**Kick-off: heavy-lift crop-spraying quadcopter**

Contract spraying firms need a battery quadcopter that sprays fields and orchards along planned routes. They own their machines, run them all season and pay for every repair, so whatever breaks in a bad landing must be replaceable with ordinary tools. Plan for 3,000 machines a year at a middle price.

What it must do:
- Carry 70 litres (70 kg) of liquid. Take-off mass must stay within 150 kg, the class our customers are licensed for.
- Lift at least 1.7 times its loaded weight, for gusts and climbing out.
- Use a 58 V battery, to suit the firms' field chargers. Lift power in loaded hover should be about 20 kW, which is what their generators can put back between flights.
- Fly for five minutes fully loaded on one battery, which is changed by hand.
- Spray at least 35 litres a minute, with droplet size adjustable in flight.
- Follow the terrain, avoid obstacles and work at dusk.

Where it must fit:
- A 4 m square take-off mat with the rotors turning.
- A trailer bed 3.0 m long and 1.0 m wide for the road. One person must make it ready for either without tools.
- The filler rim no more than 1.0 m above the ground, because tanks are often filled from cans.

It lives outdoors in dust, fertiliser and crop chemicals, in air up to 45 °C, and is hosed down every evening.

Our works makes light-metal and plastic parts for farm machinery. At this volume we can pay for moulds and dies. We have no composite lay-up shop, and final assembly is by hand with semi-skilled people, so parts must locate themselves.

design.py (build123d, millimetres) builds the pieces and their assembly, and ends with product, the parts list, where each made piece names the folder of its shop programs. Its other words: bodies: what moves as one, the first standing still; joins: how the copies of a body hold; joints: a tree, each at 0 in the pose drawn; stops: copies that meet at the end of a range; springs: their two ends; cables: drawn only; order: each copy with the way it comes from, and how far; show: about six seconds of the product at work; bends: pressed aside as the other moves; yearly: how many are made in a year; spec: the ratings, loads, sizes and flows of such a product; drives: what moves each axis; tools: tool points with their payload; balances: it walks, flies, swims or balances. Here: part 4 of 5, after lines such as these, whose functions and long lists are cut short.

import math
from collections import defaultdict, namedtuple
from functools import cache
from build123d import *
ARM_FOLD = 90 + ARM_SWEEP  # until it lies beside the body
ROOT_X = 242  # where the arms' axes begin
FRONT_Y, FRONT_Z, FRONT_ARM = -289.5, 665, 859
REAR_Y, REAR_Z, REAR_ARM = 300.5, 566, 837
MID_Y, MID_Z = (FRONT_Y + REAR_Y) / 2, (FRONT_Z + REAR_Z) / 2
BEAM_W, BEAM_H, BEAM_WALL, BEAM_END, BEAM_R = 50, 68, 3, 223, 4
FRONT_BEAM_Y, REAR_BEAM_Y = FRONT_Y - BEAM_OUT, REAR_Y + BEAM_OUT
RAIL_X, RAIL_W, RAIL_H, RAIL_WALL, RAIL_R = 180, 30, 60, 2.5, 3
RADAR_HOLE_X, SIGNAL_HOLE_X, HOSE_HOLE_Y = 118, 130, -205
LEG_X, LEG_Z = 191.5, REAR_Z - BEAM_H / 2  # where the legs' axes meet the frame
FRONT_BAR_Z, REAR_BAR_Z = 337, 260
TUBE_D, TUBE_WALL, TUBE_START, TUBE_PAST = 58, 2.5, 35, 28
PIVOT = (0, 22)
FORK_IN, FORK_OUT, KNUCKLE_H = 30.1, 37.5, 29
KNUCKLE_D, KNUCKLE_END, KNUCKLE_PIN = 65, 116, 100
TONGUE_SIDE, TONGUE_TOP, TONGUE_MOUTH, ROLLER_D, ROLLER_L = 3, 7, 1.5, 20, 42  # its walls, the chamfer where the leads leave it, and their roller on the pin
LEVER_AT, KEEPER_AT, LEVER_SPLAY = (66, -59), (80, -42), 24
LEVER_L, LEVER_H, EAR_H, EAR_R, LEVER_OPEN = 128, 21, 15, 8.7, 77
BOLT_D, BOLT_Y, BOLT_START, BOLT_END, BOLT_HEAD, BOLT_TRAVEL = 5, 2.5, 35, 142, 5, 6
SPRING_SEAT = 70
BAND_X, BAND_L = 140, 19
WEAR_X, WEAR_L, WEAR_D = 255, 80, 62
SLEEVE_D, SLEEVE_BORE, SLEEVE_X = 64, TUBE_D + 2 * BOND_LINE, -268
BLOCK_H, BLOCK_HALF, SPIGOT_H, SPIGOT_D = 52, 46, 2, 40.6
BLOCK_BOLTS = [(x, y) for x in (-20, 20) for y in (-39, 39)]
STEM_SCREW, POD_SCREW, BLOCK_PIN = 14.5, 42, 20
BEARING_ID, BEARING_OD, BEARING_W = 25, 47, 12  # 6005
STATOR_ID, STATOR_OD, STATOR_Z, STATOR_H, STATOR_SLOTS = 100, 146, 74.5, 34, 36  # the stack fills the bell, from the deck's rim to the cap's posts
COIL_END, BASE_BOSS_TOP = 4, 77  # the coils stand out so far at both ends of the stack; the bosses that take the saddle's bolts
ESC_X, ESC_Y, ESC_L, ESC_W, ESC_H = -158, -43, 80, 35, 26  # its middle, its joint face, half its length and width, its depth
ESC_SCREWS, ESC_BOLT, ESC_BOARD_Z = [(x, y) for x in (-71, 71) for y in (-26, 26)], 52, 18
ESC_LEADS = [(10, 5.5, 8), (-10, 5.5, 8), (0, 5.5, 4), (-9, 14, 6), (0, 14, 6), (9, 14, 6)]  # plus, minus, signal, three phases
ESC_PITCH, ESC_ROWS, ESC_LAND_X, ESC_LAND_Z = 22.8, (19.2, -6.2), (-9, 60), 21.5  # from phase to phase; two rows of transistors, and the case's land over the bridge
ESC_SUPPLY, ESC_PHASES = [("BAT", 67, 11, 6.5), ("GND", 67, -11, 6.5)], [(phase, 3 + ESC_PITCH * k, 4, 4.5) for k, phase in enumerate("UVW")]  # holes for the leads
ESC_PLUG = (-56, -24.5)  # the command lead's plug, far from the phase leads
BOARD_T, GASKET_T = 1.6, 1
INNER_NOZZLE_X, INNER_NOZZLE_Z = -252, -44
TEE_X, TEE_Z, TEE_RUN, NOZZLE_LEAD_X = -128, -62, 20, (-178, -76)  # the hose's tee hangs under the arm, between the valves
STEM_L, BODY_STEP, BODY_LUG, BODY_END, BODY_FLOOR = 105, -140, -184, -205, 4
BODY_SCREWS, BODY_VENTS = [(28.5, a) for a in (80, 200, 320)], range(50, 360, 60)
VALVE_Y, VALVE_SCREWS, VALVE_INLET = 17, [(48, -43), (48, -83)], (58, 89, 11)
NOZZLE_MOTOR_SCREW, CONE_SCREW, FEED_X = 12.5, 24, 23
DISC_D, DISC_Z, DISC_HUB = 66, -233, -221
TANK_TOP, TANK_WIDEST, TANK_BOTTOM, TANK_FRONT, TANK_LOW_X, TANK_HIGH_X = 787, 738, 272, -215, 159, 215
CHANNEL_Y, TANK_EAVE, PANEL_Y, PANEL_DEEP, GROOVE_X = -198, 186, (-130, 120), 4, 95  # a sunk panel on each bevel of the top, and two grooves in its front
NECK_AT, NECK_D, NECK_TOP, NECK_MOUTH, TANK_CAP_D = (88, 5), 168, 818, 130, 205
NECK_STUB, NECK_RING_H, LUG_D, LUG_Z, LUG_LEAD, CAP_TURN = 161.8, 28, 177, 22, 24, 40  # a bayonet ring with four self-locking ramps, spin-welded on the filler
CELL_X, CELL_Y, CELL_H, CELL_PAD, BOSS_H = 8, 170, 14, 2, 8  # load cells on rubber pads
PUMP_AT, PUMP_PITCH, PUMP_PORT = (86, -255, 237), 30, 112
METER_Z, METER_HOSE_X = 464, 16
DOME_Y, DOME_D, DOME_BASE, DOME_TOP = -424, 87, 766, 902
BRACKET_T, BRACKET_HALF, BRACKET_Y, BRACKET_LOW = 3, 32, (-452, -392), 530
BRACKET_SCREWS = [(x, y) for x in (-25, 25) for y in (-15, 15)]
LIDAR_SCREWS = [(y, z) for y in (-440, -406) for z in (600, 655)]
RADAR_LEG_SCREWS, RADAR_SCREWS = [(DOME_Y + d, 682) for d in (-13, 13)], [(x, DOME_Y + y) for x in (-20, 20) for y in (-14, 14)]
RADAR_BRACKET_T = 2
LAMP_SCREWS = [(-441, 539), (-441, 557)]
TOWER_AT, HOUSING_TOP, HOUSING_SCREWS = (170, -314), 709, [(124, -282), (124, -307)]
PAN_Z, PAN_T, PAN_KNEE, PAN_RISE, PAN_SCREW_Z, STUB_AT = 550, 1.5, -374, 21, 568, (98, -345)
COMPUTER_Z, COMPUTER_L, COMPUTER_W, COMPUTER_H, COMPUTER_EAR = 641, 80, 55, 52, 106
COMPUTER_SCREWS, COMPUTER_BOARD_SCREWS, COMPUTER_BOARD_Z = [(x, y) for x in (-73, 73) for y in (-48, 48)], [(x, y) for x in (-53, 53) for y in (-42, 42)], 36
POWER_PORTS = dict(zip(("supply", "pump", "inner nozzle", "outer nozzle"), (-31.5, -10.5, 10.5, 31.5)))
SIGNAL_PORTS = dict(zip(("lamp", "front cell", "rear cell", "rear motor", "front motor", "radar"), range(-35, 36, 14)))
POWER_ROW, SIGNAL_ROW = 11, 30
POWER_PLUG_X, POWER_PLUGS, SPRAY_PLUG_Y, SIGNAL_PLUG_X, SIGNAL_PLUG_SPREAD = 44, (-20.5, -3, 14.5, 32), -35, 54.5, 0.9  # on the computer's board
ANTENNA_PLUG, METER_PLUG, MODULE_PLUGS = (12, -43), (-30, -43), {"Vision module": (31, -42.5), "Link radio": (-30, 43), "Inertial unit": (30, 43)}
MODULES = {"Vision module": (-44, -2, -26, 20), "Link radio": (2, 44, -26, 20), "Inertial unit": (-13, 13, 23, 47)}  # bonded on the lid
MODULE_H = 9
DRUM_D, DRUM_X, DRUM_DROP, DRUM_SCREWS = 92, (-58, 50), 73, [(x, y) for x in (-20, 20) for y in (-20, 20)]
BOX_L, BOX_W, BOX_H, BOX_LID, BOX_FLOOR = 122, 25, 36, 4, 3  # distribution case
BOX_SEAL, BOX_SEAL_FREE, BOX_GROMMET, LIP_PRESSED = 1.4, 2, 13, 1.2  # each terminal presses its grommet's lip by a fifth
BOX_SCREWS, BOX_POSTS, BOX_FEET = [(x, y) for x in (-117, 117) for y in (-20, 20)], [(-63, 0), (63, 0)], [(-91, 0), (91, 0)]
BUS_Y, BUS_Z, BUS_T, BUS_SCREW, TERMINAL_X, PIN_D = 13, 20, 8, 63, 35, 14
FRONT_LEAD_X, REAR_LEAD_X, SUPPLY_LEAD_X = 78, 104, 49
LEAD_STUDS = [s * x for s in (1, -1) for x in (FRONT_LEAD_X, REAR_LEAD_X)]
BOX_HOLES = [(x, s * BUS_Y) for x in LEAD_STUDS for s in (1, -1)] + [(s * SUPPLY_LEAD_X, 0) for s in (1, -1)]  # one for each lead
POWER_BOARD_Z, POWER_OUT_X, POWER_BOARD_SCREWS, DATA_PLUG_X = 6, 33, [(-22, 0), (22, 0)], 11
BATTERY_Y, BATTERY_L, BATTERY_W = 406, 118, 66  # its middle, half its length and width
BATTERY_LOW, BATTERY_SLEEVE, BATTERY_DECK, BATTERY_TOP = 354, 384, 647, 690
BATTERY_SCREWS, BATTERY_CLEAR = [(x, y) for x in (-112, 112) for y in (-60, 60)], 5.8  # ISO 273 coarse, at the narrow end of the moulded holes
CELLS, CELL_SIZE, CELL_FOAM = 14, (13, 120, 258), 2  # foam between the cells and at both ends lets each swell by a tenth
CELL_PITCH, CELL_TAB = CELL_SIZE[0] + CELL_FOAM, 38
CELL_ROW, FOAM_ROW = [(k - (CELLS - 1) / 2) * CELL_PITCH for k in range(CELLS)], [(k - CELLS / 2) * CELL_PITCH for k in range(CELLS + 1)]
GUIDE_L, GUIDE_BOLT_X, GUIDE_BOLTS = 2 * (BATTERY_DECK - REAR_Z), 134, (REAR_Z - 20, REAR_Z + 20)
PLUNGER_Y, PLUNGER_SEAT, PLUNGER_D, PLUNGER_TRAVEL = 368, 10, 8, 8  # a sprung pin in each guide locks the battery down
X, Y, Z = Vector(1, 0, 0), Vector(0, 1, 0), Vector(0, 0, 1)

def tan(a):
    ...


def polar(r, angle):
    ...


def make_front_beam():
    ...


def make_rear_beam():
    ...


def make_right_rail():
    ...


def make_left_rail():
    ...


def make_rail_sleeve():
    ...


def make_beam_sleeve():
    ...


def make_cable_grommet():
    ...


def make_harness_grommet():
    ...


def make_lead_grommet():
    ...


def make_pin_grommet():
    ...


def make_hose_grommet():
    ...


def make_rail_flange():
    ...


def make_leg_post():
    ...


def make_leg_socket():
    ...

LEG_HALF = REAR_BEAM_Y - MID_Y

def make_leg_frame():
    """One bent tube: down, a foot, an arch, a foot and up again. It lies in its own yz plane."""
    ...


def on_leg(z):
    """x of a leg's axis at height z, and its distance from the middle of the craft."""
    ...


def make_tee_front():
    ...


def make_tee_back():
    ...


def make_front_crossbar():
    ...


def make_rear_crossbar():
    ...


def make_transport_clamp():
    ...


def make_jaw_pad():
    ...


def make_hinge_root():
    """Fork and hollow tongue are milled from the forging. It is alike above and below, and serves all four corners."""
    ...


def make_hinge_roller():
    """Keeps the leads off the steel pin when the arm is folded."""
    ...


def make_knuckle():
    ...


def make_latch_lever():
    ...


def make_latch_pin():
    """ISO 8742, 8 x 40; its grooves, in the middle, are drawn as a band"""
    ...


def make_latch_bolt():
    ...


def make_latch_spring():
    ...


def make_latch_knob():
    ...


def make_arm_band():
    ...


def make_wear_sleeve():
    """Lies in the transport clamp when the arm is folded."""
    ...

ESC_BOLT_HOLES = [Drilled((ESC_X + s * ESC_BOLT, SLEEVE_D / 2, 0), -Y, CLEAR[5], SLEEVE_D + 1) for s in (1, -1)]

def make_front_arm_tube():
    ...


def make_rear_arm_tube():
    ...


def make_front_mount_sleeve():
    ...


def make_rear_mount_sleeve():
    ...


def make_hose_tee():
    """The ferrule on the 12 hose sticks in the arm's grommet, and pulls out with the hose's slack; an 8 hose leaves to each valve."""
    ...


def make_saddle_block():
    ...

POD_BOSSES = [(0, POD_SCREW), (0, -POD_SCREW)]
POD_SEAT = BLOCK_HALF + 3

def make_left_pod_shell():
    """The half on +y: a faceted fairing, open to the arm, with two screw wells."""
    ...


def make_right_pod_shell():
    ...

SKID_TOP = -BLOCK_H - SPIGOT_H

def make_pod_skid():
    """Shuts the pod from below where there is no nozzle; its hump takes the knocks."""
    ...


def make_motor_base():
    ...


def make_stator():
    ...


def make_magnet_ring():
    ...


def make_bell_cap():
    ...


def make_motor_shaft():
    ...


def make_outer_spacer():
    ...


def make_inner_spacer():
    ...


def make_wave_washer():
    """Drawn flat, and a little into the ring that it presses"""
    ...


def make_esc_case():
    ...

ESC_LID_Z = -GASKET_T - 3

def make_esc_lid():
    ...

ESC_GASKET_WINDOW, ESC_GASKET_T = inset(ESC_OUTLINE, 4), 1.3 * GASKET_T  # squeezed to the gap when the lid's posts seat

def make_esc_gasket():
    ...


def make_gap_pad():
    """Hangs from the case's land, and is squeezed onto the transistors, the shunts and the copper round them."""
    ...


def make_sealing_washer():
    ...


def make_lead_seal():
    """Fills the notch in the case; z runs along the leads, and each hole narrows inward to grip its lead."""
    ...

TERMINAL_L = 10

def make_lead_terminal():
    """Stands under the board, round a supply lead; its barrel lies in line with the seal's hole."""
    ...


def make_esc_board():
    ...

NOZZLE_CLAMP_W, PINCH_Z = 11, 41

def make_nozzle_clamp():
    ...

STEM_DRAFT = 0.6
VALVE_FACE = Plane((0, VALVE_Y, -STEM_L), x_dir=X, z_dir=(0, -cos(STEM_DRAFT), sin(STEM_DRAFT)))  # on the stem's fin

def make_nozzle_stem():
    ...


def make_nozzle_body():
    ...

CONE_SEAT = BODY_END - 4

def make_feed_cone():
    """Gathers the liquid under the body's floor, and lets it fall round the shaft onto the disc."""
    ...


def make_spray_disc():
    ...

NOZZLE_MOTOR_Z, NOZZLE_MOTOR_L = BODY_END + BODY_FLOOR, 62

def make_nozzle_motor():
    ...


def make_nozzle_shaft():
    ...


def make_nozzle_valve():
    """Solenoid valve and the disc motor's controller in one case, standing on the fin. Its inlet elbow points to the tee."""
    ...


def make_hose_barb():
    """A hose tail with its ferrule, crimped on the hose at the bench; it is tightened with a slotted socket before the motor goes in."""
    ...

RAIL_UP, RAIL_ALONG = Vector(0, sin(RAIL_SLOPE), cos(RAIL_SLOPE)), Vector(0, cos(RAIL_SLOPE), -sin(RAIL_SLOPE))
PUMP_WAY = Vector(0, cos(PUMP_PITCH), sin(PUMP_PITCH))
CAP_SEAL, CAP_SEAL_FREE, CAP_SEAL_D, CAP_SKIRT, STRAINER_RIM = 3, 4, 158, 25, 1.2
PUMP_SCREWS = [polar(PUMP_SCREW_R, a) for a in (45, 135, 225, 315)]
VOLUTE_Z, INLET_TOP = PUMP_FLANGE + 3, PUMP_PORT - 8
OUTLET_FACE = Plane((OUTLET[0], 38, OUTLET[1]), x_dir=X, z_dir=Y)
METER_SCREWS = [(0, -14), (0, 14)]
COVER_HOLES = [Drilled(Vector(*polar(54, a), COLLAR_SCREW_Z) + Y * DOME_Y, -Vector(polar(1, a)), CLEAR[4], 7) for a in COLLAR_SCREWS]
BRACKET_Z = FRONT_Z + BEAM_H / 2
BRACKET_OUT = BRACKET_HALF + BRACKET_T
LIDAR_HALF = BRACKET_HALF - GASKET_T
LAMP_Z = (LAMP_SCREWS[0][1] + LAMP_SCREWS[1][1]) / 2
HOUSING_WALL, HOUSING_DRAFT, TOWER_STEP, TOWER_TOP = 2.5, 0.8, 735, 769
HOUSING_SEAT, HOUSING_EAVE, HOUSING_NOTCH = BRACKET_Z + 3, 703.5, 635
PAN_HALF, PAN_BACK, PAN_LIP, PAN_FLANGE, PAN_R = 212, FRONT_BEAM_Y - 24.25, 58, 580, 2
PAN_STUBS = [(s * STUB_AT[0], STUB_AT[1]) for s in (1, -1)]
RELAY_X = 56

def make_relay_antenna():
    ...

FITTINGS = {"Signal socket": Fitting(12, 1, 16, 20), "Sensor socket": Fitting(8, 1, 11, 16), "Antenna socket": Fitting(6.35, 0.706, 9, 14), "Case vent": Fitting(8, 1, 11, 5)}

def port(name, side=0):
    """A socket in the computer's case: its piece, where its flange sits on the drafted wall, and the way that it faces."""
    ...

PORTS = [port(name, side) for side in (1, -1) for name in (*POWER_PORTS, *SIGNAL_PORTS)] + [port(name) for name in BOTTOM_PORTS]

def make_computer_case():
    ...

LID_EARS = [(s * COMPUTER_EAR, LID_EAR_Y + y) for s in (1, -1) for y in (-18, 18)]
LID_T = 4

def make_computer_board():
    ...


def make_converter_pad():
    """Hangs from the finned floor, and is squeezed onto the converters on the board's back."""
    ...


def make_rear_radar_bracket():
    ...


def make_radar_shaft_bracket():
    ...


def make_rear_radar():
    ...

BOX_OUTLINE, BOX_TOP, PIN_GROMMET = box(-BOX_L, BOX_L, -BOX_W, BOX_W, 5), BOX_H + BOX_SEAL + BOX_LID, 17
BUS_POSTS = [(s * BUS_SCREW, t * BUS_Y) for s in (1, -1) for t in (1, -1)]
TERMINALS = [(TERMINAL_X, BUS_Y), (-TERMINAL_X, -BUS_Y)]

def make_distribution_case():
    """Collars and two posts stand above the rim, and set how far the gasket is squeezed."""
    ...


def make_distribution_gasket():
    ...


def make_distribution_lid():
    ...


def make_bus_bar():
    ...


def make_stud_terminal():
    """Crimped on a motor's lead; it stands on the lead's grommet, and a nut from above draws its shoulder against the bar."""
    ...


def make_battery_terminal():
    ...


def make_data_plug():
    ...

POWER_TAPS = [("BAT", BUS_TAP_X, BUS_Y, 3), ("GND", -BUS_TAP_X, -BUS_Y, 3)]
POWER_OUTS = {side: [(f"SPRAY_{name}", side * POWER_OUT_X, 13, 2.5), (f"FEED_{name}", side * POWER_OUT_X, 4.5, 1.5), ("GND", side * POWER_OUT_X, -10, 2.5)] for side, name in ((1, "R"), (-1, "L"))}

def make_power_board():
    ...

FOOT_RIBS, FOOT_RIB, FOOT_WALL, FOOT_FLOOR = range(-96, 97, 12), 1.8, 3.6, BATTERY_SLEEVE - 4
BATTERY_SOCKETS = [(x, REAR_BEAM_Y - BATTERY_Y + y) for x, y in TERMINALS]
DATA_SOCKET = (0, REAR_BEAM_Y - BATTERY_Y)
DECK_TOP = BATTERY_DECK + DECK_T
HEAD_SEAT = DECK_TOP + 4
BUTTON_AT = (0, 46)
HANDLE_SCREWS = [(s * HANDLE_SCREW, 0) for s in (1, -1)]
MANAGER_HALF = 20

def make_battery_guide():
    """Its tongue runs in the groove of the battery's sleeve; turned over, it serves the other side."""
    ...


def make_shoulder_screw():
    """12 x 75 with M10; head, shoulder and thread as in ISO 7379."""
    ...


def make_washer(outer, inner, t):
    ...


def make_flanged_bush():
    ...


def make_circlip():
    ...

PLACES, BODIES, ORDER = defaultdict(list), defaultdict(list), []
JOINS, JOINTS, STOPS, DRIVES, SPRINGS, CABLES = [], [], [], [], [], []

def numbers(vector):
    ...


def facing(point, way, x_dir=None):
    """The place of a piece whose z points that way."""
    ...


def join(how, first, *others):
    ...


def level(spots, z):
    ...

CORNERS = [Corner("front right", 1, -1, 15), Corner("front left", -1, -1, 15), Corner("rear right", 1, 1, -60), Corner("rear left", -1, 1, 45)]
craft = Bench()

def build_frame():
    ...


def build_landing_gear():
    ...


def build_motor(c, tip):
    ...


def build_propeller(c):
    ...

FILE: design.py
ESC_PLACE = facing((ESC_X, ESC_Y, 0), -Y, X)


def build_controller(c, mount):
    esc = mount.aside(f"{c.name} controller", ESC_PLACE)
    case = esc.put("Controller case")
    join("glue", case, esc.put("Gap pad", Pos(Z=ESC_LAND_Z), -Z, 30))
    bare = esc.put("Controller board", Pos(Z=ESC_BOARD_Z), -Z, 30)
    join("solder", bare, *esc.put("Lead terminal", [Pos(x, y, ESC_BOARD_Z) * Rot(Z=180 * (y < 0)) for _, x, y, _ in ESC_SUPPLY], -Z, 30))
    join("glue", case, esc.put("Lead seal", facing((ESC_L - 4, 0, 0), X, Y), -Z, 25))
    esc.put("Controller gasket", Pos(Z=-ESC_GASKET_T), -Z, 10)
    esc.put("Controller lid", way=-Z, travel=30)
    esc.put("Sealing washer", [Pos(spot) for spot in level(ESC_SCREWS, ESC_LID_Z - 1)], -Z, 10)
    esc.screw("Cap screw M4x30", level(ESC_SCREWS, ESC_LID_Z - 1), -Z)
    mount.take(esc, -Y, 40)
    mount.screw("Cap screw M5x80", [h.at for h in ESC_BOLT_HOLES], Y)


def nozzle_place(inner):
    """The valves face each other."""
    return Pos(INNER_NOZZLE_X, 0, INNER_NOZZLE_Z) if inner else Pos(Z=SKID_TOP) * Rot(Z=180)


def build_nozzle(c, tip, inner):
    name = f"{c.name.split()[1]} {'inner' if inner else 'outer'} disc"
    stem = tip.at(nozzle_place(inner))
    stem.put("Nozzle stem", way=-Z, travel=20)
    stem.screw("Cap screw M5x12", [(0, s * STEM_SCREW, -3.5) for s in (1, -1)], -Z)
    head = stem.aside(name.replace("disc", "nozzle"))
    head.put("Nozzle body")
    head.put("Hose barb", Pos(FEED_X, 0, NOZZLE_MOTOR_Z), Z, 100)
    motor = [head.copy("Nozzle motor"), head.copy("Nozzle motor shaft", body=name)]
    head.step(motor, Z, 140)
    head.screw("Sunk screw M3x10", [(0, s * NOZZLE_MOTOR_SCREW, BODY_END) for s in (1, -1)], -Z)
    head.put("Feed cone", way=-Z, travel=40)
    head.screw("Cap screw M3x8", [(0, s * CONE_SCREW, CONE_SEAT) for s in (1, -1)], -Z)
    head.put("Spray disc", way=-Z, travel=25, body=name)
    head.at(Location(), name).nut("Dome nut M4", [(0, 0, DISC_Z)], -Z)
    stem.take(head, -Z, 30)
    for r, a in BODY_SCREWS:
        stem.screw("Cap screw M4x12", [(*polar(r, a), 3.5 - STEM_L)], Z)
        stem.steps[-1] = {"put": stem.steps[-1]["put"], "path": [numbers(stem.way(Z * 28)), numbers(stem.way(polar(60, a)))]}
    valve = stem.at(VALVE_FACE.location)
    valve.put("Nozzle valve", way=Z, travel=50)
    valve.screw("Cap screw M4x8", [(x, STEM_L + z, -3.8 + 2 * (STEM_L + z - 3.5) * tan(STEM_DRAFT)) for x, z in VALVE_SCREWS], -Z)
    stem.joint(name, "hinge", c.arm, name, (0, 0, DISC_Z), Z)
    DRIVES.append({"joint": name, "by": motor, "rated": 0.23, "peak": 0.45, "speed": 14000 * 6})

def build_arm(c):
    arm = craft.aside(c.arm, body=c.arm)
    hinge, mount, tip = arm.at(c.hinge), arm.at(c.mount), arm.at(c.tip)
    c.knuckle = hinge.put("Knuckle")
    hinge.put("Hinge roller", Pos(*PIVOT, -ROLLER_L / 2), -X, 40)
    for way in (Z, -Z):
        join("press", c.knuckle, hinge.put("Hinge bush", facing(Vector(PIVOT) + way * KNUCKLE_H, way), way, 15))
    join("press", c.knuckle, hinge.put("Latch pin", Pos(KEEPER_AT), Z, 50))
    upright, which = arm.at(facing(c.origin, Z, c.along)), "Front" if c.end < 0 else "Rear"
    tube = upright.put(f"{which} arm tube", way=X, travel=100)
    join("press", c.knuckle, hinge.put("Dowel 6x65", Pos(KNUCKLE_PIN, 0, -KNUCKLE_D / 2), Z, 70))
    band = hinge.put("Arm band", facing((BAND_X, 0, 0), X, Y), X, 780)
    c.wear_sleeve = hinge.put("Wear sleeve", facing((WEAR_X, 0, 0), X), X, 680)
    join("glue", tube, c.knuckle, band, c.wear_sleeve, sleeve := upright.put(f"{which} mount sleeve", Pos(X=c.length), X, 310))
    if c is CORNERS[0]:
        join("glue", c.knuckle, hinge.put("Relay antenna", Pos(RELAY_X, 0), Z, 30))
    if c.end > 0:
        collar = tip.at(facing((INNER_NOZZLE_X, 0, 0), X, Y))
        join("clamp", collar.put("Nozzle clamp", way=Z, travel=310), sleeve)
        collar.screw("Cap screw M5x16", [(8, PINCH_Z, 0)], X)
        under = upright.at(facing((c.length, 0, -SLEEVE_D / 2), -Z, X))
        join("press", sleeve, seat := under.put("Hose grommet", Pos(X=TEE_X), Z, 10), *under.put("Cable grommet", [Pos(X=x) for x in NOZZLE_LEAD_X], Z, 10))
        join("press", seat, upright.put("Hose tee", Pos(X=c.length + TEE_X), -Z, 35))
    build_controller(c, mount)
    upper = tip.aside(f"{c.name} saddle")
    join("press", upper.put("Saddle block"), upper.put("Dowel 4x20", Pos(c.hand * BLOCK_PIN, 0, TUBE_D / 2 - 4), -Z, 45))
    tip.take(upper, Z, 50)
    tip.put("Saddle block", Rot(X=180), -Z, 50)
    build_motor(c, tip)
    tip.screw("Cap screw M6x120", level(BLOCK_BOLTS, -BLOCK_H), -Z)
    if c.end > 0:
        build_nozzle(c, tip, True)
        build_nozzle(c, tip, False)
    else:
        tip.put("Pod skid", Rot(Z=90 - 90 * c.hand), -Z, 20)
        tip.screw("Cap screw M5x12", [(0, s * STEM_SCREW, SKID_TOP - 3) for s in (1, -1)], -Z)
    for s, piece in ((1, "Left pod shell"), (-1, "Right pod shell")):
        tip.put(piece, way=Y * s, travel=100)
        tip.screw("Cap screw M4x10", [(x, s * POD_SEAT, z) for x, z in POD_BOSSES], Y * s)
    craft.take(arm, c.along, 120)
    pin = (c.hinge * Pos(PIVOT)).position
    craft.put("Hinge pin", Pos(pin + Z * FORK_OUT), Z, 100)
    craft.nut("Lock nut M10", [pin - Z * FORK_OUT], -Z)
    build_latch(c)


def build_latch(c):
    lever_name, bolt_name = f"{c.name} lever", f"{c.name} bolt"
    latch = craft.aside(f"{c.name} latch", c.hinge * Pos(LEVER_AT) * Rot(Z=-LEVER_SPLAY), lever_name)
    lever = latch.put("Latch lever")
    spring = latch.put("Latch spring", facing((BOLT_START + BOLT_HEAD, BOLT_Y, 0), X), Y, 40)
    bolt = latch.put("Latch bolt", facing((BOLT_START, BOLT_Y, 0), X), -X, 130, bolt_name)
    knob = latch.put("Latch knob", facing((LEVER_L, BOLT_Y, 0), X), X, 25, bolt_name)
    join("press", bolt, knob)
    craft.take(latch, latch.way(X), 70)
    join("press", c.root_copy, craft.at(latch.frame).put("Latch pin", way=Z * c.hand, travel=50))
    latch.joint(lever_name, "hinge", "frame", lever_name, (0, 0, 0), -Z, range=[0, LEVER_OPEN], after={bolt_name: BOLT_TRAVEL}, holds_by=[bolt, c.knuckle])
    latch.joint(bolt_name, "slide", lever_name, bolt_name, (BOLT_START, BOLT_Y, 0), X, range=[0, BOLT_TRAVEL])
    STOPS.extend([{"joint": bolt_name, "at": 0, "between": [knob, lever]}, {"joint": bolt_name, "at": BOLT_TRAVEL, "between": [bolt, lever]},
                  {"joint": lever_name, "at": LEVER_OPEN, "between": [lever, c.root_copy]}, {"joint": c.arm, "at": 0, "between": [c.knuckle, c.root_copy]},
                  {"joint": c.arm, "at": ARM_FOLD, "between": [c.wear_sleeve, f"Transport clamp-{1 if c.side > 0 else 2}"]}])
    SPRINGS.append({"copy": spring, "from": [lever_name, numbers(latch.point((SPRING_SEAT, BOLT_Y, 0)))], "to": [bolt_name, numbers(latch.point((BOLT_START + BOLT_HEAD, BOLT_Y, 0)))]})
    first = ready_to_fold(c)
    if c.end > 0:  # the front arm on the same side folds first
        ahead = CORNERS[CORNERS.index(c) - 2]
        first = {**ready_to_fold(ahead), ahead.arm: ARM_FOLD, **first}
    craft.at(c.hinge).joint(c.arm, "hinge", "frame", c.arm, PIVOT, Z, range=[0, ARM_FOLD], after=first, holds_by=[lever, f"Latch pin-{len(PLACES['Latch pin']) - 1}"])


def ready_to_fold(c):
    """Latch open, and both blades folded to point along the arm."""
    return {f"{c.name} bolt": BOLT_TRAVEL, f"{c.name} lever": LEVER_OPEN, c.rotor: 90 - c.blades, f"{c.name} blade 1": -90, f"{c.name} blade 2": 90}


BOX_PLACE = Pos(0, REAR_BEAM_Y, REAR_Z + BEAM_H / 2)


def build_distribution():
    """After the arms, whose leads come up through the grommets and are bolted from above."""
    case = craft.at(BOX_PLACE)
    shell = case.put("Distribution case", travel=50)
    join("press", shell, *case.put("Lead grommet", [Pos(spot) for spot in level(BOX_HOLES, BOX_FLOOR)], Z, 50))
    case.put("Sealing washer M5", [Pos(spot) for spot in level(BOX_FEET, BOX_FLOOR)], Z, 40)
    case.screw("Cap screw M5x16", level(BOX_FEET, BOX_FLOOR + 1), Z)
    case.put("Power board", Pos(Z=POWER_BOARD_Z), Z, 50)
    case.screw("Tapping screw 2.2x6.5", level(POWER_BOARD_SCREWS, POWER_BOARD_Z + BOARD_T), Z)
    studs = [(x, s * BUS_Y) for x in LEAD_STUDS for s in (1, -1)]
    case.put("Stud terminal", [Pos(spot) for spot in level(studs, BUS_Z)], Z, 40)
    for pole, turn in (("plus", 0), ("minus", 180)):
        bar = case.aside(f"{pole} bar", Rot(Z=turn) * Pos(0, BUS_Y, BUS_Z))
        bar.put("Bus bar")
        bar.put("Battery terminal", Pos(TERMINAL_X, 0, BUS_T), Z, 10)
        case.take(bar, Z, 50)
    case.screw("Tapping screw 3.5x19", level(BUS_POSTS, BUS_Z + BUS_T), Z)
    case.nut("Lock nut M6", level(studs, BUS_Z + BUS_T), Z)
    case.put("Distribution gasket", Pos(Z=BOX_H), Z, 40)
    lid = case.aside("distribution lid", Pos(Z=BOX_TOP))
    cover = lid.put("Distribution lid", Pos(Z=-BOX_LID))
    join("press", cover, *lid.put("Pin grommet", [Pos(spot) for spot in TERMINALS], Z, 10))
    join("glue", cover, lid.put("Data plug", travel=10))
    case.take(lid, Z, 60)
    case.put("Sealing washer", [Pos(spot) for spot in level(BOX_SCREWS + BOX_POSTS, BOX_TOP)], Z, 10)
    case.screw("Tapping screw 3.5x13", level(BOX_SCREWS + BOX_POSTS, BOX_TOP + 1), Z)


def build_battery_bay():
    rear = REAR_BEAM_Y + BEAM_W / 2
    bolts = [(s * GUIDE_BOLT_X, z) for s in (1, -1) for z in GUIDE_BOLTS]
    craft.put("Beam sleeve", [facing((x, rear, z), Y) for x, z in bolts], Y, 55)
    craft.put("Battery guide", [Pos(s * BATTERY_L, rear, BATTERY_DECK - GUIDE_L / 2) * Rot(Y=90 - 90 * s) for s in (1, -1)], Y, 30)
    join("press", "Rear beam-1", craft.put("Cable grommet", facing((-RADAR_HOLE_X, REAR_BEAM_Y, REAR_Z - BEAM_H / 2), -Z), -Z, 10))
    craft.screw("Cap screw M6x65", [(x, rear + 4, z) for x, z in bolts], Y)
    craft.nut("Lock nut M6", [(x, rear - BEAM_W, z) for x, z in bolts], -Y)


def build_battery():
    pack = craft.aside("battery pack", Pos(0, BATTERY_Y), "battery")
    sleeve = pack.put("Battery sleeve")
    foot = pack.put("Battery foot", way=-Z, travel=20)
    pack.screw("Cap screw M5x16", level(BATTERY_SCREWS, FOOT_FLOOR), -Z)
    stack = pack.aside("cell stack", Pos(Z=BATTERY_SLEEVE))
    foam = stack.put("Cell foam", Pos(X=FOAM_ROW[0]))
    for x, behind in zip(CELL_ROW, FOAM_ROW[1:]):
        cell = stack.put("Cell", Pos(X=x), X, 20)
        join("glue", cell, foot, foam, foam := stack.put("Cell foam", Pos(X=behind), X, 20))
    pack.take(stack, Z, 280)
    deck = pack.put("Battery deck", travel=20)
    join("glue", deck, *pack.put("Battery socket", [Pos(x, y, DECK_TOP) for x, y in BATTERY_SOCKETS], Z, 20), pack.put("Data socket", Pos(*DATA_SOCKET, DECK_TOP), Z, 20))
    join("glue", deck, pack.put("Management board", Pos(Z=DECK_TOP), Z, 20))
    head = pack.aside("battery head")
    shell = head.put("Battery head")
    join("snap", shell, head.put("Power button", Pos(*BUTTON_AT, BATTERY_TOP), Z, 30))
    head.put("Battery handle", Pos(Z=BATTERY_TOP), Z, 20)
    head.screw("Tapping screw 4.8x19", level(HANDLE_SCREWS, BATTERY_TOP - 3), -Z)
    pack.take(head, Z, 50)
    pack.screw("Cap screw M5x20", level(BATTERY_SCREWS, HEAD_SEAT), Z)
    craft.take(pack, Z, 450)
    for side, name in ((1, "right plunger"), (-1, "left plunger")):
        plunger = craft.at(facing((side * (BATTERY_L + PLUNGER_SEAT), PLUNGER_Y, REAR_Z), X * side, Z))
        body, pin = plunger.copy("Plunger body"), plunger.copy("Plunger pin", body=name)
        plunger.step([body, pin], Z, 25)
        plunger.joint(name, "slide", "frame", name, (0, 0, 0), Z, range=[0, PLUNGER_TRAVEL])
    pack.joint("battery", "slide", "frame", "battery", (0, 0, BATTERY_DECK), Z, range=[0, 300], comes_out=True,
               after={"right plunger": PLUNGER_TRAVEL, "left plunger": PLUNGER_TRAVEL}, holds_by=[pin, sleeve])
    STOPS.append({"joint": "battery", "at": 0, "between": [deck, "Battery guide-1"]})


COMPUTER_PLACE = facing((0, FRONT_BEAM_Y - BEAM_W / 2 - LID_T - GASKET_T, COMPUTER_Z), -Y, X)


def build_nose():
    computer = craft.aside("computer", COMPUTER_PLACE)
    join("glue", computer.put("Computer case"), computer.put("Converter pad", Pos(Z=COMPUTER_H - 3), -Z, 55))
    computer.put("Computer board", Pos(Z=COMPUTER_BOARD_Z + BOARD_T) * Rot(Y=180), -Z, 45)
    computer.screw("Cap screw M3x6", level(COMPUTER_BOARD_SCREWS, COMPUTER_BOARD_Z), -Z)
    for p in PORTS:
        computer.put(p.piece, facing(p.at, p.out), p.out, 15)
    computer.put("Computer gasket", Pos(Z=-GASKET_T), -Z, 10)
    lid = computer.aside("computer lid", Pos(Z=-GASKET_T))
    join("glue", lid.put("Computer lid", Pos(Z=-LID_T)), *[lid.put(name, travel=20) for name in MODULES])
    computer.take(lid, -Z, 20)
    computer.screw("Sunk screw M4x14", level(COMPUTER_SCREWS, -GASKET_T - LID_T), -Z)
    craft.take(computer, -Y, 60)
    craft.at(COMPUTER_PLACE).screw("Cap screw M5x16", level(LID_EARS, -GASKET_T), Z)
    pan = craft.aside("belly pan")
    pan.put("Belly pan")
    pan.put("Radio antenna", [Pos(x, y, PAN_Z) * Rot(Z=0 if x > 0 else 180) for x, y in PAN_STUBS], -Z, 20)
    pan.nut("Lock nut M8", level(PAN_STUBS, PAN_Z + PAN_T), Z)
    craft.take(pan)
    craft.steps[-1] = {"put": craft.steps[-1]["put"], "path": [numbers(-Z * 15), numbers(-Y * 150)]}  # under the computer's plugs, over the legs' sockets
    craft.screw("Cap screw M5x8", [(s * LEG_X, PAN_BACK - PAN_T, PAN_SCREW_Z) for s in (1, -1)], -Y)
    head = craft.aside("sensor head")
    head.put("Right front bracket")
    gaskets = [facing((x, 0, 0), X, Y) for x in (LIDAR_HALF, BRACKET_OUT)]
    head.put("Lidar gasket", gaskets[0], -X, 10)
    head.put("Lidar", way=-Y, travel=100)
    head.put("Lidar gasket", gaskets[1], X, 10)
    head.screw("Cap screw M4x12", [(BRACKET_OUT + GASKET_T, y, z) for y, z in LIDAR_SCREWS], X)
    head.put("Camera", way=-Z, travel=50)
    head.put("Left front bracket", way=-X, travel=50)
    for s in (1, -1):
        lamp = head.aside("right lamp" if s > 0 else "left lamp", Pos(s * BRACKET_OUT, 0, LAMP_Z) * Rot(Y=90 - 90 * s))
        lamp.step([lamp.copy("Lamp"), lamp.copy("Lamp lens")])
        head.take(lamp, X * s, 20)
        head.screw("Cap screw M4x40", [(s * (BRACKET_OUT + 28), y, z) for y, z in LAMP_SCREWS], X * s)
    radar = head.aside("top radar")
    radar.put("Top radar")
    radar.put("Radar bracket", [Location(), Pos(0, 2 * DOME_Y) * Rot(Z=180)], -Z, 20)
    radar.screw("Cap screw M3x8", level(RADAR_SCREWS, DOME_BASE - RADAR_BRACKET_T), -Z)
    head.take(radar, Z, 50)
    for s in (1, -1):
        head.screw("Cap screw M3x6", [(s * (BRACKET_OUT + RADAR_BRACKET_T), y, z) for y, z in RADAR_LEG_SCREWS], X * s)
    craft.take(head, -Y, 150)
    craft.screw("Cap screw M5x16", [(x, FRONT_BEAM_Y + y, BRACKET_Z + BRACKET_T) for x, y in BRACKET_SCREWS], Z)
    for s, piece in ((1, "Right antenna housing"), (-1, "Left antenna housing")):
        housing = craft.aside(piece.lower())
        join("glue", housing.put(piece), housing.put("RTK antenna", Pos(s * TOWER_AT[0], TOWER_AT[1]), -Z, 200))
        craft.take(housing, Z, 200)
        craft.screw("Cap screw M4x14", [(s * x, y, HOUSING_SEAT) for x, y in HOUSING_SCREWS], Z)
    craft.put("Front cover", travel=350)
    for h in COVER_HOLES:
        craft.screw("Cap screw M4x12", [Vector(h.at) + h.along * 2.15], -h.along)


def pump_place(side):
    """Its outlet points up and inward."""
    return facing((side * PUMP_AT[0], *PUMP_AT[1:]), PUMP_WAY, -X) * Rot(Z=-side * 40)


def build_pump(side, tank):
    name = "right pump" if side > 0 else "left pump"
    pump = tank.aside(name, pump_place(side))
    can = pump.put("Pump can")
    stator = pump.put("Pump stator", way=-Z, travel=50)
    join("glue", can, stator)
    rotor = pump.aside(name + " rotor", body=name)
    impeller, magnet = rotor.put("Impeller"), rotor.put("Pump magnet", way=-Z, travel=35)
    join("glue", impeller, magnet)
    pump.take(rotor, Z, 40)
    join("glue", can, pump.put("Pump spindle", travel=70))
    pump.put("Pump cover", way=-Z, travel=70)
    pump.put("Pump seal", Pos(Z=VOLUTE_Z + 0.8), Z, 30)
    pump.put("Pump volute", travel=30)
    pump.screw("Tapping screw 3.5x19", level(PUMP_SCREWS, VOLUTE_Z + 4), Z)
    pump.put("Hose union", OUTLET_FACE.location * Pos(Z=0.2), Y, 15)
    tank.take(pump, -PUMP_WAY, 30)
    pump.joint(name, "hinge", "frame", name, (0, 0, VOLUTE_Z), Z)
    DRIVES.append({"joint": name, "by": [stator, magnet], "rated": 0.25, "peak": 0.5, "speed": 9000 * 6})


METER_PLACE = facing((0, CHANNEL_Y - BOSS_H, METER_Z), -Y, X)
CELL_SPOTS = [Vector(s * (RAIL_X + CELL_X), MID_Y, MID_Z) + RAIL_ALONG * y for s in (1, -1) for y in (-CELL_Y, CELL_Y)]


def build_tank():
    tank = craft.aside("tank")
    shell = tank.put("Tank")
    join("weld", shell, *tank.put("Tank boss", [facing(p + RAIL_UP * (RAIL_H / 2 + CELL_H + BOSS_H), RAIL_UP) for p in CELL_SPOTS], -RAIL_UP, 20))
    seats = [facing(p + RAIL_UP * RAIL_H / 2, RAIL_UP) for p in CELL_SPOTS]
    tank.put("Load cell", seats, -RAIL_UP, 20)
    craft.put("Load cell pad", seats, RAIL_UP, 20)
    meter = tank.at(METER_PLACE)
    join("weld", shell, *meter.put("Tank boss", [Pos(spot) for spot in METER_SCREWS], Z, 30))
    join("weld", shell, *tank.put("Tank outlet", [pump_place(s) for s in (1, -1)], -PUMP_WAY, 20))
    meter.put("Flow meter", way=Z, travel=40)
    meter.screw("Cap screw M6x30", level(METER_SCREWS, 24), Z)
    neck = tank.at(Pos(*NECK_AT, NECK_TOP))
    join("weld", shell, collar := neck.put("Neck ring", Pos(Z=TANK_TOP - NECK_TOP), Z, 40))
    neck.put("Strainer", travel=130)
    cap = neck.aside("cap with seal", Pos(Z=CAP_SEAL), "tank cap")
    lid = cap.put("Tank cap")
    seal = cap.put("Cap seal", Pos(Z=-CAP_SEAL_FREE), -Z, 30)
    join("press", lid, seal)
    join("snap", lid, cap.put("Tank vent", travel=15))
    neck.take(cap)
    neck.steps[-1] = {"put": neck.steps[-1]["put"], "path": [numbers(Z * (LUG_LEAD * CAP_TURN / 360)), numbers(Z * 40)], "lead": LUG_LEAD, "at": numbers(neck.point((0, 0, 0)))}
    neck.joint("tank cap", "screw", "frame", "tank cap", (0, 0, 0), Z, pitch=LUG_LEAD, range=[0, CAP_TURN], comes_out=True)
    STOPS.append({"joint": "tank cap", "at": 0, "between": [lid, collar]})
    craft.take(tank, Z, 600)
    craft.screw("Cap screw M6x70", [p - RAIL_UP * RAIL_H / 2 for p in CELL_SPOTS], -RAIL_UP)
    for side in (1, -1):
        build_pump(side, craft)


build_frame()
build_landing_gear()
build_battery_bay()
for corner in CORNERS:
    build_arm(corner)
build_distribution()
build_nose()
build_tank()
for corner in CORNERS:
    build_propeller(corner)
build_battery()


# ---------------------------------------------------------------- Cables and hoses
RED_LEAD, BLACK_LEAD = "#a01c18 plastic", "black rubber"
POWER_D, SUPPLY_D, PHASE_D, SIGNAL_D, THIN_D, PIGTAIL_D = 8, 7, 6, 4, 3, 1.5
HOSE_D, BRANCH_D = 12, 8  # hoses are listed with the cables, and their bores left undrawn


SPIRAL_X, SPIRAL_R, SPIRAL_PITCH, SPIRAL_TURNS = 150, 18.5, 140, 2  # in each arm the harness lies in a loose spiral, which gives 60 mm to the fold
# From the distribution case to the pods the harness runs in a braided sleeve, left undrawn


def on(body, place, *points):
    return [(body, (place * Pos(point)).position) for point in points]


def fixed(*points):
    return on("frame", Location(), *points)


def lay(d, *legs, finish=BLACK_LEAD):
    """A cable from corner to corner, with bends of three diameters."""
    stops = [stop for leg in legs for stop in leg]
    ways = [(b - a).normalized() for (_, a), (_, b) in zip(stops, stops[1:])]
    through = [(*stops[0], ways[0])]
    for (body, corner), before, after in zip(stops[1:], ways, ways[1:]):
        reach = 3.05 * d * tan(before.get_angle(after) / 2)
        through += [(body, corner - before * reach, before), (body, corner + after * reach, after)] if reach > 0.5 else [(body, corner, after)]
    CABLES.append({"d": d, "finish": finish, "through": [[body, numbers(point), numbers(way)] for body, point, way in through + [(*stops[-1], ways[-1])]]})


def in_beam(side, end, *points):
    """x outward, y toward the middle of the craft, z from the beam's axis."""
    return fixed(*[(side * x, MID_Y + end * (LEG_HALF - y), (FRONT_Z if end < 0 else REAR_Z) + z) for x, y, z in points])


def in_rail(side, x, z, front=True):
    """From the front beam to the rear one, x outward and z up from the rail's axis."""
    return in_beam(side, -1, (RAIL_X + x, 44, z - 2))[:front] + in_beam(side, 1, (RAIL_X + x, 44, z + 2))


def in_arm(c, *points):
    """x along the arm, y toward the side to which it folds, z up."""
    return on(c.arm, c.hinge, *[(x, y, c.hand * z) for x, y, z in points])


def at_tip(c, *points):
    return in_arm(c, *[(c.length + x, y, z) for x, y, z in points])


def through_hinge(c, lane, y, z):
    """Out of the tongue, behind the pin's roller, into the tube beside its dowel, and round the spiral."""
    start = math.degrees(math.atan2(z, y))
    spiral = [(SPIRAL_X + k * SPIRAL_PITCH / 6, *polar(SPIRAL_R, start + 60 * k)) for k in range(6 * SPIRAL_TURNS + 1)]
    return in_beam(c.side, c.end, (ROOT_X - 10 + lane, lane, z)) + in_arm(c, (TUBE_START + 20, y, z), (KNUCKLE_END, y, z), *spiral)


def from_plug(name, side, d):
    """The end of a lead's plug on the computer, and the first corner that its bend allows."""
    p = port(name, side)
    end = p.at + p.out * FITTINGS[p.piece].plug
    return on("frame", COMPUTER_PLACE, end, end + p.out * 3.1 * d)


def into_front_beam(name, side, d, x, z, y):
    """Round under the antenna housing, and back through the grommet, x and z off its middle."""
    start = from_plug(name, side, d)
    if name in POWER_PORTS:
        turn = [(SIGNAL_HOLE_X + x, -BEAM_W / 2 - 4.25 * d, z)]
    else:
        turn = [(SIGNAL_HOLE_X + x + 6, -76, start[0][1].Z - FRONT_Z + 0.5 * d), (SIGNAL_HOLE_X + x, -48, z)]
    return start + in_beam(side, -1, *turn, (SIGNAL_HOLE_X + x, y, z))


RAIL_LANES = {"rear motor": (-10.2, 7), "radar": (-6.1, 7), "outer nozzle": (-10.2, 2.8), "inner nozzle": (-6.1, 2.8), "supply": (-8.3, -3.2)}


def to_rear_beam(name, side, d=SIGNAL_D):
    x, z = RAIL_LANES[name]
    return into_front_beam(name, side, d, x + 7, z - 2, 0) + in_beam(side, -1, (RAIL_X + x, 0, z - 1)) + in_rail(side, x, z) + in_beam(side, 1, (RAIL_X + x, 3, z + 2))


def in_controller(c, *points):
    return on(c.arm, c.mount * ESC_PLACE, *points)


def round_tube_end(c, y, z, out, lead):
    """A half turn in the pod, back beside the sleeve, and through the controller's seal to the terminal."""
    across, up, _ = lead
    return (at_tip(c, (-300, y, z), (out, y, z), (out, -51.5, z), (-35, -51.5, z))
            + in_controller(c, (ESC_L + 7, across, up), (ESC_SUPPLY[0][1] + TERMINAL_L / 2, across, up)))


def wire_arm(c):
    side, signal = c.side, ESC_LEADS[2]
    for pole, finish in ((1, RED_LEAD), (-1, BLACK_LEAD)):
        x, y, lane = REAR_LEAD_X if c.end > 0 else FRONT_LEAD_X, -pole * BUS_Y, pole * c.hand
        drop = in_beam(side, 1, (x, y, BEAM_H / 2 + BOX_FLOOR + LIP_PRESSED))
        if c.end > 0:
            way = drop + in_beam(side, 1, (x, y, 5), (146, y * 0.5 - 1, 6 + 2 * lane), (190, -4, 7 + 4.2 * lane)) + through_hinge(c, 2, 9, 1 + 9.5 * lane)
        else:
            z = 0.5 + 4.2 * lane
            way = (drop + in_beam(side, 1, (x, y, -4), (134, y * 0.5, -4), (RAIL_X, 0, z)) + in_rail(side, 0, z)[::-1] + in_beam(side, -1, (RAIL_X, 2, z)) + through_hinge(c, 2, 9, 10 * lane))
        lay(POWER_D, way, round_tube_end(c, 15, 10 * lane, 54, ESC_LEADS[pole < 0]), finish=finish)
    source = into_front_beam("front motor", side, SIGNAL_D, 4.5, 6, -6) if c.end < 0 else to_rear_beam("rear motor", side)
    lay(SIGNAL_D, source, through_hinge(c, -6, -8, 13), at_tip(c, (-90, -8, 13), (46, -8, 13), (46, -50, 0), (-35, -50, 0)),
        in_controller(c, (ESC_L + 5, 0, signal[1]), (ESC_L - 7, 0, signal[1])))
    lay(2, in_controller(c, (ESC_L - 7, 0, signal[1]), (ESC_BOLT + 12, 0, 4), (ESC_BOLT + 6, -15, 4), (-30, -15, 4), (*ESC_PLUG, 4), (*ESC_PLUG, ESC_BOARD_Z)))
    for k, (across, up, _) in enumerate(ESC_LEADS[:2:-1]):
        lane, vent = c.hand * across, polar(61, -c.hand * (135 - 15 * k))
        _, x, y, _ = ESC_PHASES[2 if lane == 0 else lane > 0]
        dip = (x + 16, lane * 1.2, up - 1) if lane else (x + 14, 0, up + 1)
        lay(PHASE_D, in_controller(c, (x, y, ESC_BOARD_Z - 2.5), dip, (ESC_L - 10, lane, up), (ESC_L + 13, lane, up)), on(c.arm, c.tip, (vent[0] + 2, -c.hand * (57 + 2 * k), across + 2 - 2 * k), (*vent, 50), (*vent, STATOR_Z - COIL_END)))
    if c.end > 0:
        feed_nozzles(c)


def feed_nozzles(c):
    side, meter = c.side, METER_PLACE.position + Vector(c.side * METER_HOSE_X, -15, 0)
    rail = Vector(side * RAIL_X, MID_Y, MID_Z) + RAIL_ALONG * HOSE_HOLE_Y
    lay(HOSE_D, fixed(meter + Z * 50, meter + Z * 92, meter + Vector(side * 70, -4, 86), (side * (RAIL_X + 1), -238, 540), rail - RAIL_UP * 10 + RAIL_ALONG * 0.5 - X * side * 1.5, rail - RAIL_UP * 15 + RAIL_ALONG * 90 - X * side * 4),
        in_rail(side, -2, -11, False), in_beam(side, 1, (RAIL_X - 2, -4, -9)), through_hinge(c, -4, -10, -9), at_tip(c, (-340, -10, -9), (-260, -2, 10), (TEE_X, 0, 10), (TEE_X, 0, 5 - SLEEVE_D / 2)))
    for inner, name, leaves, (y, z) in zip((True, False), ("inner nozzle", "outer nozzle"), NOZZLE_LEAD_X, ((-19, -1), (-16, 8))):
        valve, way = c.tip * nozzle_place(inner) * VALVE_FACE.location, -1 if inner else 1
        lay(BRANCH_D, at_tip(c, *[(TEE_X + way * (TEE_RUN + k), 0, TEE_Z) for k in (0, 9)]), on(c.arm, valve, *[Vector(VALVE_INLET) + X * k for k in (9, 0)]))
        lay(SIGNAL_D, to_rear_beam(name, side), through_hinge(c, 6, y, z), at_tip(c, (-300, -16, -8), (leaves - 34, -14, -10), (leaves, 0, -10), (leaves, 0, -48)),
            on(c.arm, valve, (74, 66, 11), (57, 66, 11)))
        stem = c.tip * nozzle_place(inner)
        lay(BRANCH_D, on(c.arm, stem, (27, 2, 37 - STEM_L), (2, 2, 37 - STEM_L), (2, 1, -STEM_L - 2), (FEED_X, 0, -STEM_L - 24), (FEED_X, 0, NOZZLE_MOTOR_Z + 15)))
        lay(SIGNAL_D, on(c.arm, stem, (27, 2, 47 - STEM_L), (-8, 0, 47 - STEM_L), (-8, 0, NOZZLE_MOTOR_Z + NOZZLE_MOTOR_L)))


def behind_pan(side, x):
    """Over the belly pan's flange, to the front of the tank."""
    return fixed((side * 122, -332, 585), (side * 100, -290, 584), (side * x, -236, 570))

def wire_supply(side):
    lay(SUPPLY_D, to_rear_beam("supply", side, SUPPLY_D), in_beam(side, 1, (SUPPLY_LEAD_X, 0, 2), (SUPPLY_LEAD_X, 0, BEAM_H / 2 + 9)))
    top, end = POWER_BOARD_Z + BOARD_T, (side * SUPPLY_LEAD_X, 0, 9)
    for (_, x, y, _), d, finish in zip(POWER_OUTS[side], (2.5, PIGTAIL_D, 2.5), (RED_LEAD, RED_LEAD, BLACK_LEAD)):
        lay(d, on("frame", BOX_PLACE, end, (end[0], 0, BUS_Z - 2), (x, y, BUS_Z - 2), (x, y, top)), finish=finish)
    _, x, y, _ = POWER_TAPS[side < 0]
    lay(THIN_D, on("frame", BOX_PLACE, (x, y, BUS_Z + 1), (x, y, top)), finish=RED_LEAD if side > 0 else BLACK_LEAD)  # soldered into the bar
    start = [end, (end[0], 0, BUS_Z - 2), (DATA_PLUG_X, 0, BUS_Z - 2)] if side > 0 else [(0, 0, BOX_TOP - BOX_LID - 2), (0, 0, BUS_Z + 6), (-DATA_PLUG_X, 0, BUS_Z - 2)]
    lay(PIGTAIL_D, on("frame", BOX_PLACE, *start, (side * DATA_PLUG_X, 0, top)))  # the battery's CAN


def wire_body():
    lay(SIGNAL_D, from_plug("radar", 1, SIGNAL_D), fixed((108, -356, 700.8), (46, -372, 702), (44, -390, 718), (42, -390, 742), (0, -394, 742), (0, DOME_Y, 744), (0, DOME_Y, DOME_BASE)))
    lay(SIGNAL_D, from_plug("lidar", 0, SIGNAL_D), fixed((-20, -391, 558), (-10, -391, 686), (0, -422, 686), (0, -422, 672)))
    lay(SIGNAL_D, from_plug("camera", 0, SIGNAL_D), fixed((0, -390, 557), (0, -416, 557)))
    lay(SIGNAL_D, to_rear_beam("radar", -1), in_beam(-1, 1, (RADAR_HOLE_X, 0, -7), (RADAR_HOLE_X, 0, -BEAM_H / 2 - 30)),
        fixed(*[(8 - on_leg(z)[0], MID_Y + on_leg(z)[1] + 28, z) for z in (460, REAR_BAR_Z + 8)], (-86, MID_Y + on_leg(REAR_BAR_Z)[1] + 22, REAR_BAR_Z + 4),
              *[(x, MID_Y + on_leg(REAR_BAR_Z)[1], REAR_BAR_Z - DRUM_DROP) for x in (-80, DRUM_X[0])]))
    lay(THIN_D, from_plug("relay", 0, THIN_D), fixed((50, -362, 560), (170, -358, 562), (215, -346, 680), (240, -345, 692)), in_arm(CORNERS[0], (RELAY_X - 16, -42, 46), (RELAY_X - 9, -22, 46)))
    lay(THIN_D, from_plug("flow meter", 0, THIN_D), fixed((-20, -325, 560), (-122, -326, 560)), behind_pan(-1, 10), fixed((0, -222, 520), METER_PLACE.position + Vector(0, -15, 24)))
    for side, hand in ((1, "right"), (-1, "left")):
        wire_supply(side)
        tower, stub = Vector(side * TOWER_AT[0], TOWER_AT[1], TOWER_STEP - HOUSING_WALL - 6), Vector(side * STUB_AT[0], STUB_AT[1], PAN_Z + 11)
        lay(THIN_D, from_plug(f"{hand} RTK", 0, THIN_D), fixed((side * 90, -330, 564), (side * 172, -332, 566), (tower.X, -328, 700), tower - Z * 10, tower))
        lay(THIN_D, from_plug(f"{hand} radio", 0, THIN_D), fixed((side * 64, stub.Y - 3, 562), (side * 78, stub.Y, 577), stub + Z * 16, stub))
        lay(THIN_D, from_plug("lamp", side, THIN_D), fixed((side * 104, -360, 578), (side * 64, -386, 574), (side * 52, -414, 559), (side * 52, -428, 558)))
        pump = pump_place(side)
        lay(SIGNAL_D, from_plug("pump", side, SIGNAL_D), behind_pan(side, 44), fixed((side * 38, -214, 520), (side * 32, -208, 420), (side * 32, -210, 340), (side * 42, -246, 308)), on("frame", pump, (0, 52, 24), (0, 29, 24)))
        meter = METER_PLACE.position + Vector(side * METER_HOSE_X, -15, -30)
        lay(HOSE_D, on("frame", pump * OUTLET_FACE.location, (0, 0, 30), (0, 0, 46)), fixed(meter - Z * 40, meter))
        for spot, name, lane in zip(CELL_SPOTS[1 - side:3 - side], ("front cell", "rear cell"), (side * 150, side * 154)):
            start, cell = from_plug(name, side, THIN_D), spot + RAIL_UP * (RAIL_H / 2 + 7) - X * side * 12
            lay(THIN_D, start, fixed((lane, -340, start[0][1].Z), (lane, -328, 702.5), (lane, -268, 702.5), (side * 169, -248, 697), cell - X * side * 7 - RAIL_ALONG * 20, cell))


def wire_computer():
    """From the back of each socket to its plug on the board, which faces the lid, or to a module on the lid."""
    def back(name, side=0):
        p = port(name, side)
        return [p.at - p.out * deep for deep in (6, 10.5)]

    def down_on(x, y, z):
        return [(-x, y, z), (-x, y, COMPUTER_BOARD_Z)]

    def pigtail(*points, d=PIGTAIL_D, finish=BLACK_LEAD):
        lay(d, on("frame", COMPUTER_PLACE, *points), finish=finish)

    for side, hand in ((1, "right"), (-1, "left")):
        for name, y in [*zip(POWER_PORTS, POWER_PLUGS), ("supply", SPRAY_PLUG_Y)]:
            pigtail(*back(name, side), *down_on(-side * POWER_PLUG_X, y, POWER_ROW + 1), d=THIN_D, finish=RED_LEAD)
        for name, y in SIGNAL_PORTS.items():
            pigtail(*back(name, side), *[(side * (SIGNAL_PLUG_X + x), y * SIGNAL_PLUG_SPREAD, COMPUTER_BOARD_Z - 0.8) for x in (7, 3)])
        pigtail(*back(f"{hand} RTK"), *down_on(-side * ANTENNA_PLUG[0], ANTENNA_PLUG[1], 18))
    pigtail(*back("flow meter"), *down_on(*METER_PLUG, 16))
    for module, names in (("Link radio", ("left radio", "relay", "right radio")), ("Vision module", ("lidar", "camera"))):
        x0, _, y0, _ = MODULES[module]
        for k, name in enumerate(names):
            pigtail(*back(name), *[(x0 + 8 + 13 * k, y0 - y, MODULE_H / 2) for y in (6, 0)])
    tops = {name: Vector((x0 + x1) / 2, (y0 + y1) / 2, MODULE_H - GASKET_T) for name, (x0, x1, y0, y1) in MODULES.items()}
    for name, top in tops.items():
        pigtail(top, top + Z * 7, *down_on(*MODULE_PLUGS[name], top.Z + 8), d=2)
    pigtail(*[(x, 8, tops["Link radio"].Z + z) for x, z in ((-12, 0), (-12, 8), (12, 8), (12, 0))], d=2)  # Ethernet


def wire_battery():
    pack, tab = Pos(0, BATTERY_Y), BATTERY_SLEEVE + CELL_SIZE[2] + 2.2
    for k, (a, b) in enumerate(zip(CELL_ROW, CELL_ROW[1:])):
        for y in (-7.5, -2.5, 2.5, 7.5):  # one strap of 50 mm2 welded to both tabs, drawn as four strands
            lay(4, on("battery", pack, *[(x, CELL_TAB * (-1) ** k + y, tab) for x in (a + 0.5, b - 0.5)]), finish="copper")
    taps = [(x, (CELL_TAB + 7.5) * (-1) ** (k + 1), tab + 1.8) for k, x in enumerate(CELL_ROW + CELL_ROW[-1:])]
    for x, y, z in taps + [(CELL_ROW[k] + 4, CELL_TAB - 12, tab - 2.2) for k in (2, 7)]:  # a tap on each joint and at both ends, and two thermistors
        lay(1.2, on("battery", pack, (x, y, z), (x, y, DECK_TOP + 2.5), (x * 0.75, math.copysign(MANAGER_HALF, y), DECK_TOP + 2.5)), finish="white plastic")
    for (x, y), finish in zip(BATTERY_SOCKETS, (RED_LEAD, BLACK_LEAD)):
        end = math.copysign(CELL_ROW[-1] - 2, x)
        for lane in (-POWER_D, 0, POWER_D):  # three leads side by side
            lay(POWER_D, on("battery", pack, (end, lane - CELL_TAB, tab + 1.8), (end, lane - CELL_TAB, DECK_TOP + 21), (x * 1.8, lane * 1.2 - 6, DECK_TOP + 20)), finish=finish)
            lay(POWER_D, on("battery", pack, (x + lane, -MANAGER_HALF, DECK_TOP + 10), (x + lane * 0.7, y + 9, DECK_TOP + 10)), finish=finish)
    lay(THIN_D, on("battery", pack, (0, -MANAGER_HALF, DECK_TOP + 10), (0, DATA_SOCKET[1] + 8.5, DECK_TOP + 10)))
    lay(THIN_D, on("battery", pack, (*BUTTON_AT, BATTERY_TOP - 20), (*BUTTON_AT, DECK_TOP + 7), (0, MANAGER_HALF, DECK_TOP + 7)))


for corner in CORNERS:
    wire_arm(corner)
wire_body()
wire_computer()
wire_battery()


def copies(name, piece):
    return [place * piece for place in PLACES[name]]


if __name__ == "__main__":
    assembly = Compound(children=[
        *copies("Front beam", make_front_beam()),  # Front beam
        *copies("Hinge root", make_hinge_root()),  # Hinge root
        *copies("Right rail", make_right_rail()),  # Right rail
        *copies("Rail flange", make_rail_flange()),  # Rail flange
        *copies("Hose grommet", make_hose_grommet()),  # Hose grommet
        *copies("Left rail", make_left_rail()),  # Left rail
        *copies("Rear beam", make_rear_beam()),  # Rear beam
        *copies("Rail sleeve", make_rail_sleeve()),  # Rail sleeve
        *copies("Transport clamp", make_transport_clamp()),  # Transport clamp
        *copies("Jaw pad", make_jaw_pad()),  # Jaw pad
        *copies("Leg post", make_leg_post()),  # Leg post
        *copies("Leg frame", make_leg_frame()),  # Leg frame
        *copies("Leg socket", make_leg_socket()),  # Leg socket
        *copies("Front crossbar", make_front_crossbar()),  # Front crossbar
        *copies("Tee back", make_tee_back()),  # Tee back
        *copies("Tee front", make_tee_front()),  # Tee front
        *copies("Rear crossbar", make_rear_crossbar()),  # Rear crossbar
        *copies("Rear radar bracket", make_rear_radar_bracket()),  # Rear radar bracket
        *copies("Rear radar", make_rear_radar()),  # Rear radar
        *copies("Radar shaft bracket", make_radar_shaft_bracket()),  # Radar shaft bracket
        *copies("Distribution case", make_distribution_case()),  # Distribution case
        *copies("Power board", make_power_board()),  # Power board
        *copies("Bus bar", make_bus_bar()),  # Bus bar
        *copies("Stud terminal", make_stud_terminal()),  # Stud terminal
        *copies("Lead grommet", make_lead_grommet()),  # Lead grommet
        *copies("Pin grommet", make_pin_grommet()),  # Pin grommet
        *copies("Harness grommet", make_harness_grommet()),  # Harness grommet
        *copies("Data plug", make_data_plug()),  # Data plug
        *copies("Sealing washer M5", make_washer(9, 5.7, 1)),  # Sealing washer M5
        *copies("Distribution gasket", make_distribution_gasket()),  # Distribution gasket
        *copies("Battery terminal", make_battery_terminal()),  # Battery terminal
        *copies("Distribution lid", make_distribution_lid()),  # Distribution lid
        *copies("Beam sleeve", make_beam_sleeve()),  # Beam sleeve
        *copies("Battery guide", make_battery_guide()),  # Battery guide
        *copies("Cable grommet", make_cable_grommet()),  # Cable grommet
        *copies("Knuckle", make_knuckle()),  # Knuckle
        *copies("Hinge bush", make_flanged_bush()),  # Hinge bush
        *copies("Hinge roller", make_hinge_roller()),  # Hinge roller
        *copies("Latch pin", make_latch_pin()),  # Latch pin
        *copies("Front arm tube", make_front_arm_tube()),  # Front arm tube
        *copies("Arm band", make_arm_band()),  # Arm band
        *copies("Wear sleeve", make_wear_sleeve()),  # Wear sleeve
        *copies("Front mount sleeve", make_front_mount_sleeve()),  # Front mount sleeve
        *copies("Relay antenna", make_relay_antenna()),  # Relay antenna
        *copies("Controller case", make_esc_case()),  # Controller case
        *copies("Gap pad", make_gap_pad()),  # Gap pad
        *copies("Controller board", make_esc_board()),  # Controller board
        *copies("Lead terminal", make_lead_terminal()),  # Lead terminal
        *copies("Lead seal", make_lead_seal()),  # Lead seal
        *copies("Controller gasket", make_esc_gasket()),  # Controller gasket
        *copies("Controller lid", make_esc_lid()),  # Controller lid
        *copies("Sealing washer", make_sealing_washer()),  # Sealing washer
        *copies("Saddle block", make_saddle_block()),  # Saddle block
        *copies("Motor base", make_motor_base()),  # Motor base
        *copies("Stator", make_stator()),  # Stator
        *copies("Wave washer", make_wave_washer()),  # Wave washer
        *copies("Bearing outer ring", make_washer(BEARING_OD, 32.4, BEARING_W)),  # Bearing outer ring
        *copies("Bearing inner ring", make_washer(32, BEARING_ID, BEARING_W)),  # Bearing inner ring
        *copies("Outer spacer", make_outer_spacer()),  # Outer spacer
        *copies("Inner spacer", make_inner_spacer()),  # Inner spacer
        *copies("Circlip", make_circlip()),  # Circlip
        *copies("Bell cap", make_bell_cap()),  # Bell cap
        *copies("Motor shaft", make_motor_shaft()),  # Motor shaft
        *copies("Magnet ring", make_magnet_ring()),  # Magnet ring
        *copies("Shaft retainer", make_washer(32, 8.4, 3)),  # Shaft retainer
        *copies("Pod skid", make_pod_skid()),  # Pod skid
        *copies("Left pod shell", make_left_pod_shell()),  # Left pod shell
        *copies("Right pod shell", make_right_pod_shell()),  # Right pod shell
        *copies("Hinge pin", make_shoulder_screw()),  # Hinge pin
        *copies("Latch lever", make_latch_lever()),  # Latch lever
        *copies("Latch spring", make_latch_spring()),  # Latch spring
        *copies("Latch bolt", make_latch_bolt()),  # Latch bolt
        *copies("Latch knob", make_latch_knob()),  # Latch knob
        *copies("Rear arm tube", make_rear_arm_tube()),  # Rear arm tube
        *copies("Rear mount sleeve", make_rear_mount_sleeve()),  # Rear mount sleeve
        *copies("Nozzle clamp", make_nozzle_clamp()),  # Nozzle clamp
        *copies("Hose tee", make_hose_tee()),  # Hose tee
        *copies("Nozzle stem", make_nozzle_stem()),  # Nozzle stem
        *copies("Nozzle body", make_nozzle_body()),  # Nozzle body
        *copies("Hose barb", make_hose_barb()),  # Hose barb
        *copies("Nozzle motor", make_nozzle_motor()),  # Nozzle motor
        *copies("Nozzle motor shaft", make_nozzle_shaft()),  # Nozzle motor shaft
        *copies("Feed cone", make_feed_cone()),  # Feed cone
        *copies("Spray disc", make_spray_disc()),  # Spray disc
        *copies("Nozzle valve", make_nozzle_valve()),  # Nozzle valve
        *copies("Computer case", make_computer_case()),  # Computer case
        *copies("Computer board", make_computer_board()),  # Computer board
        *copies("Converter pad", make_converter_pad()),  # Converter pad
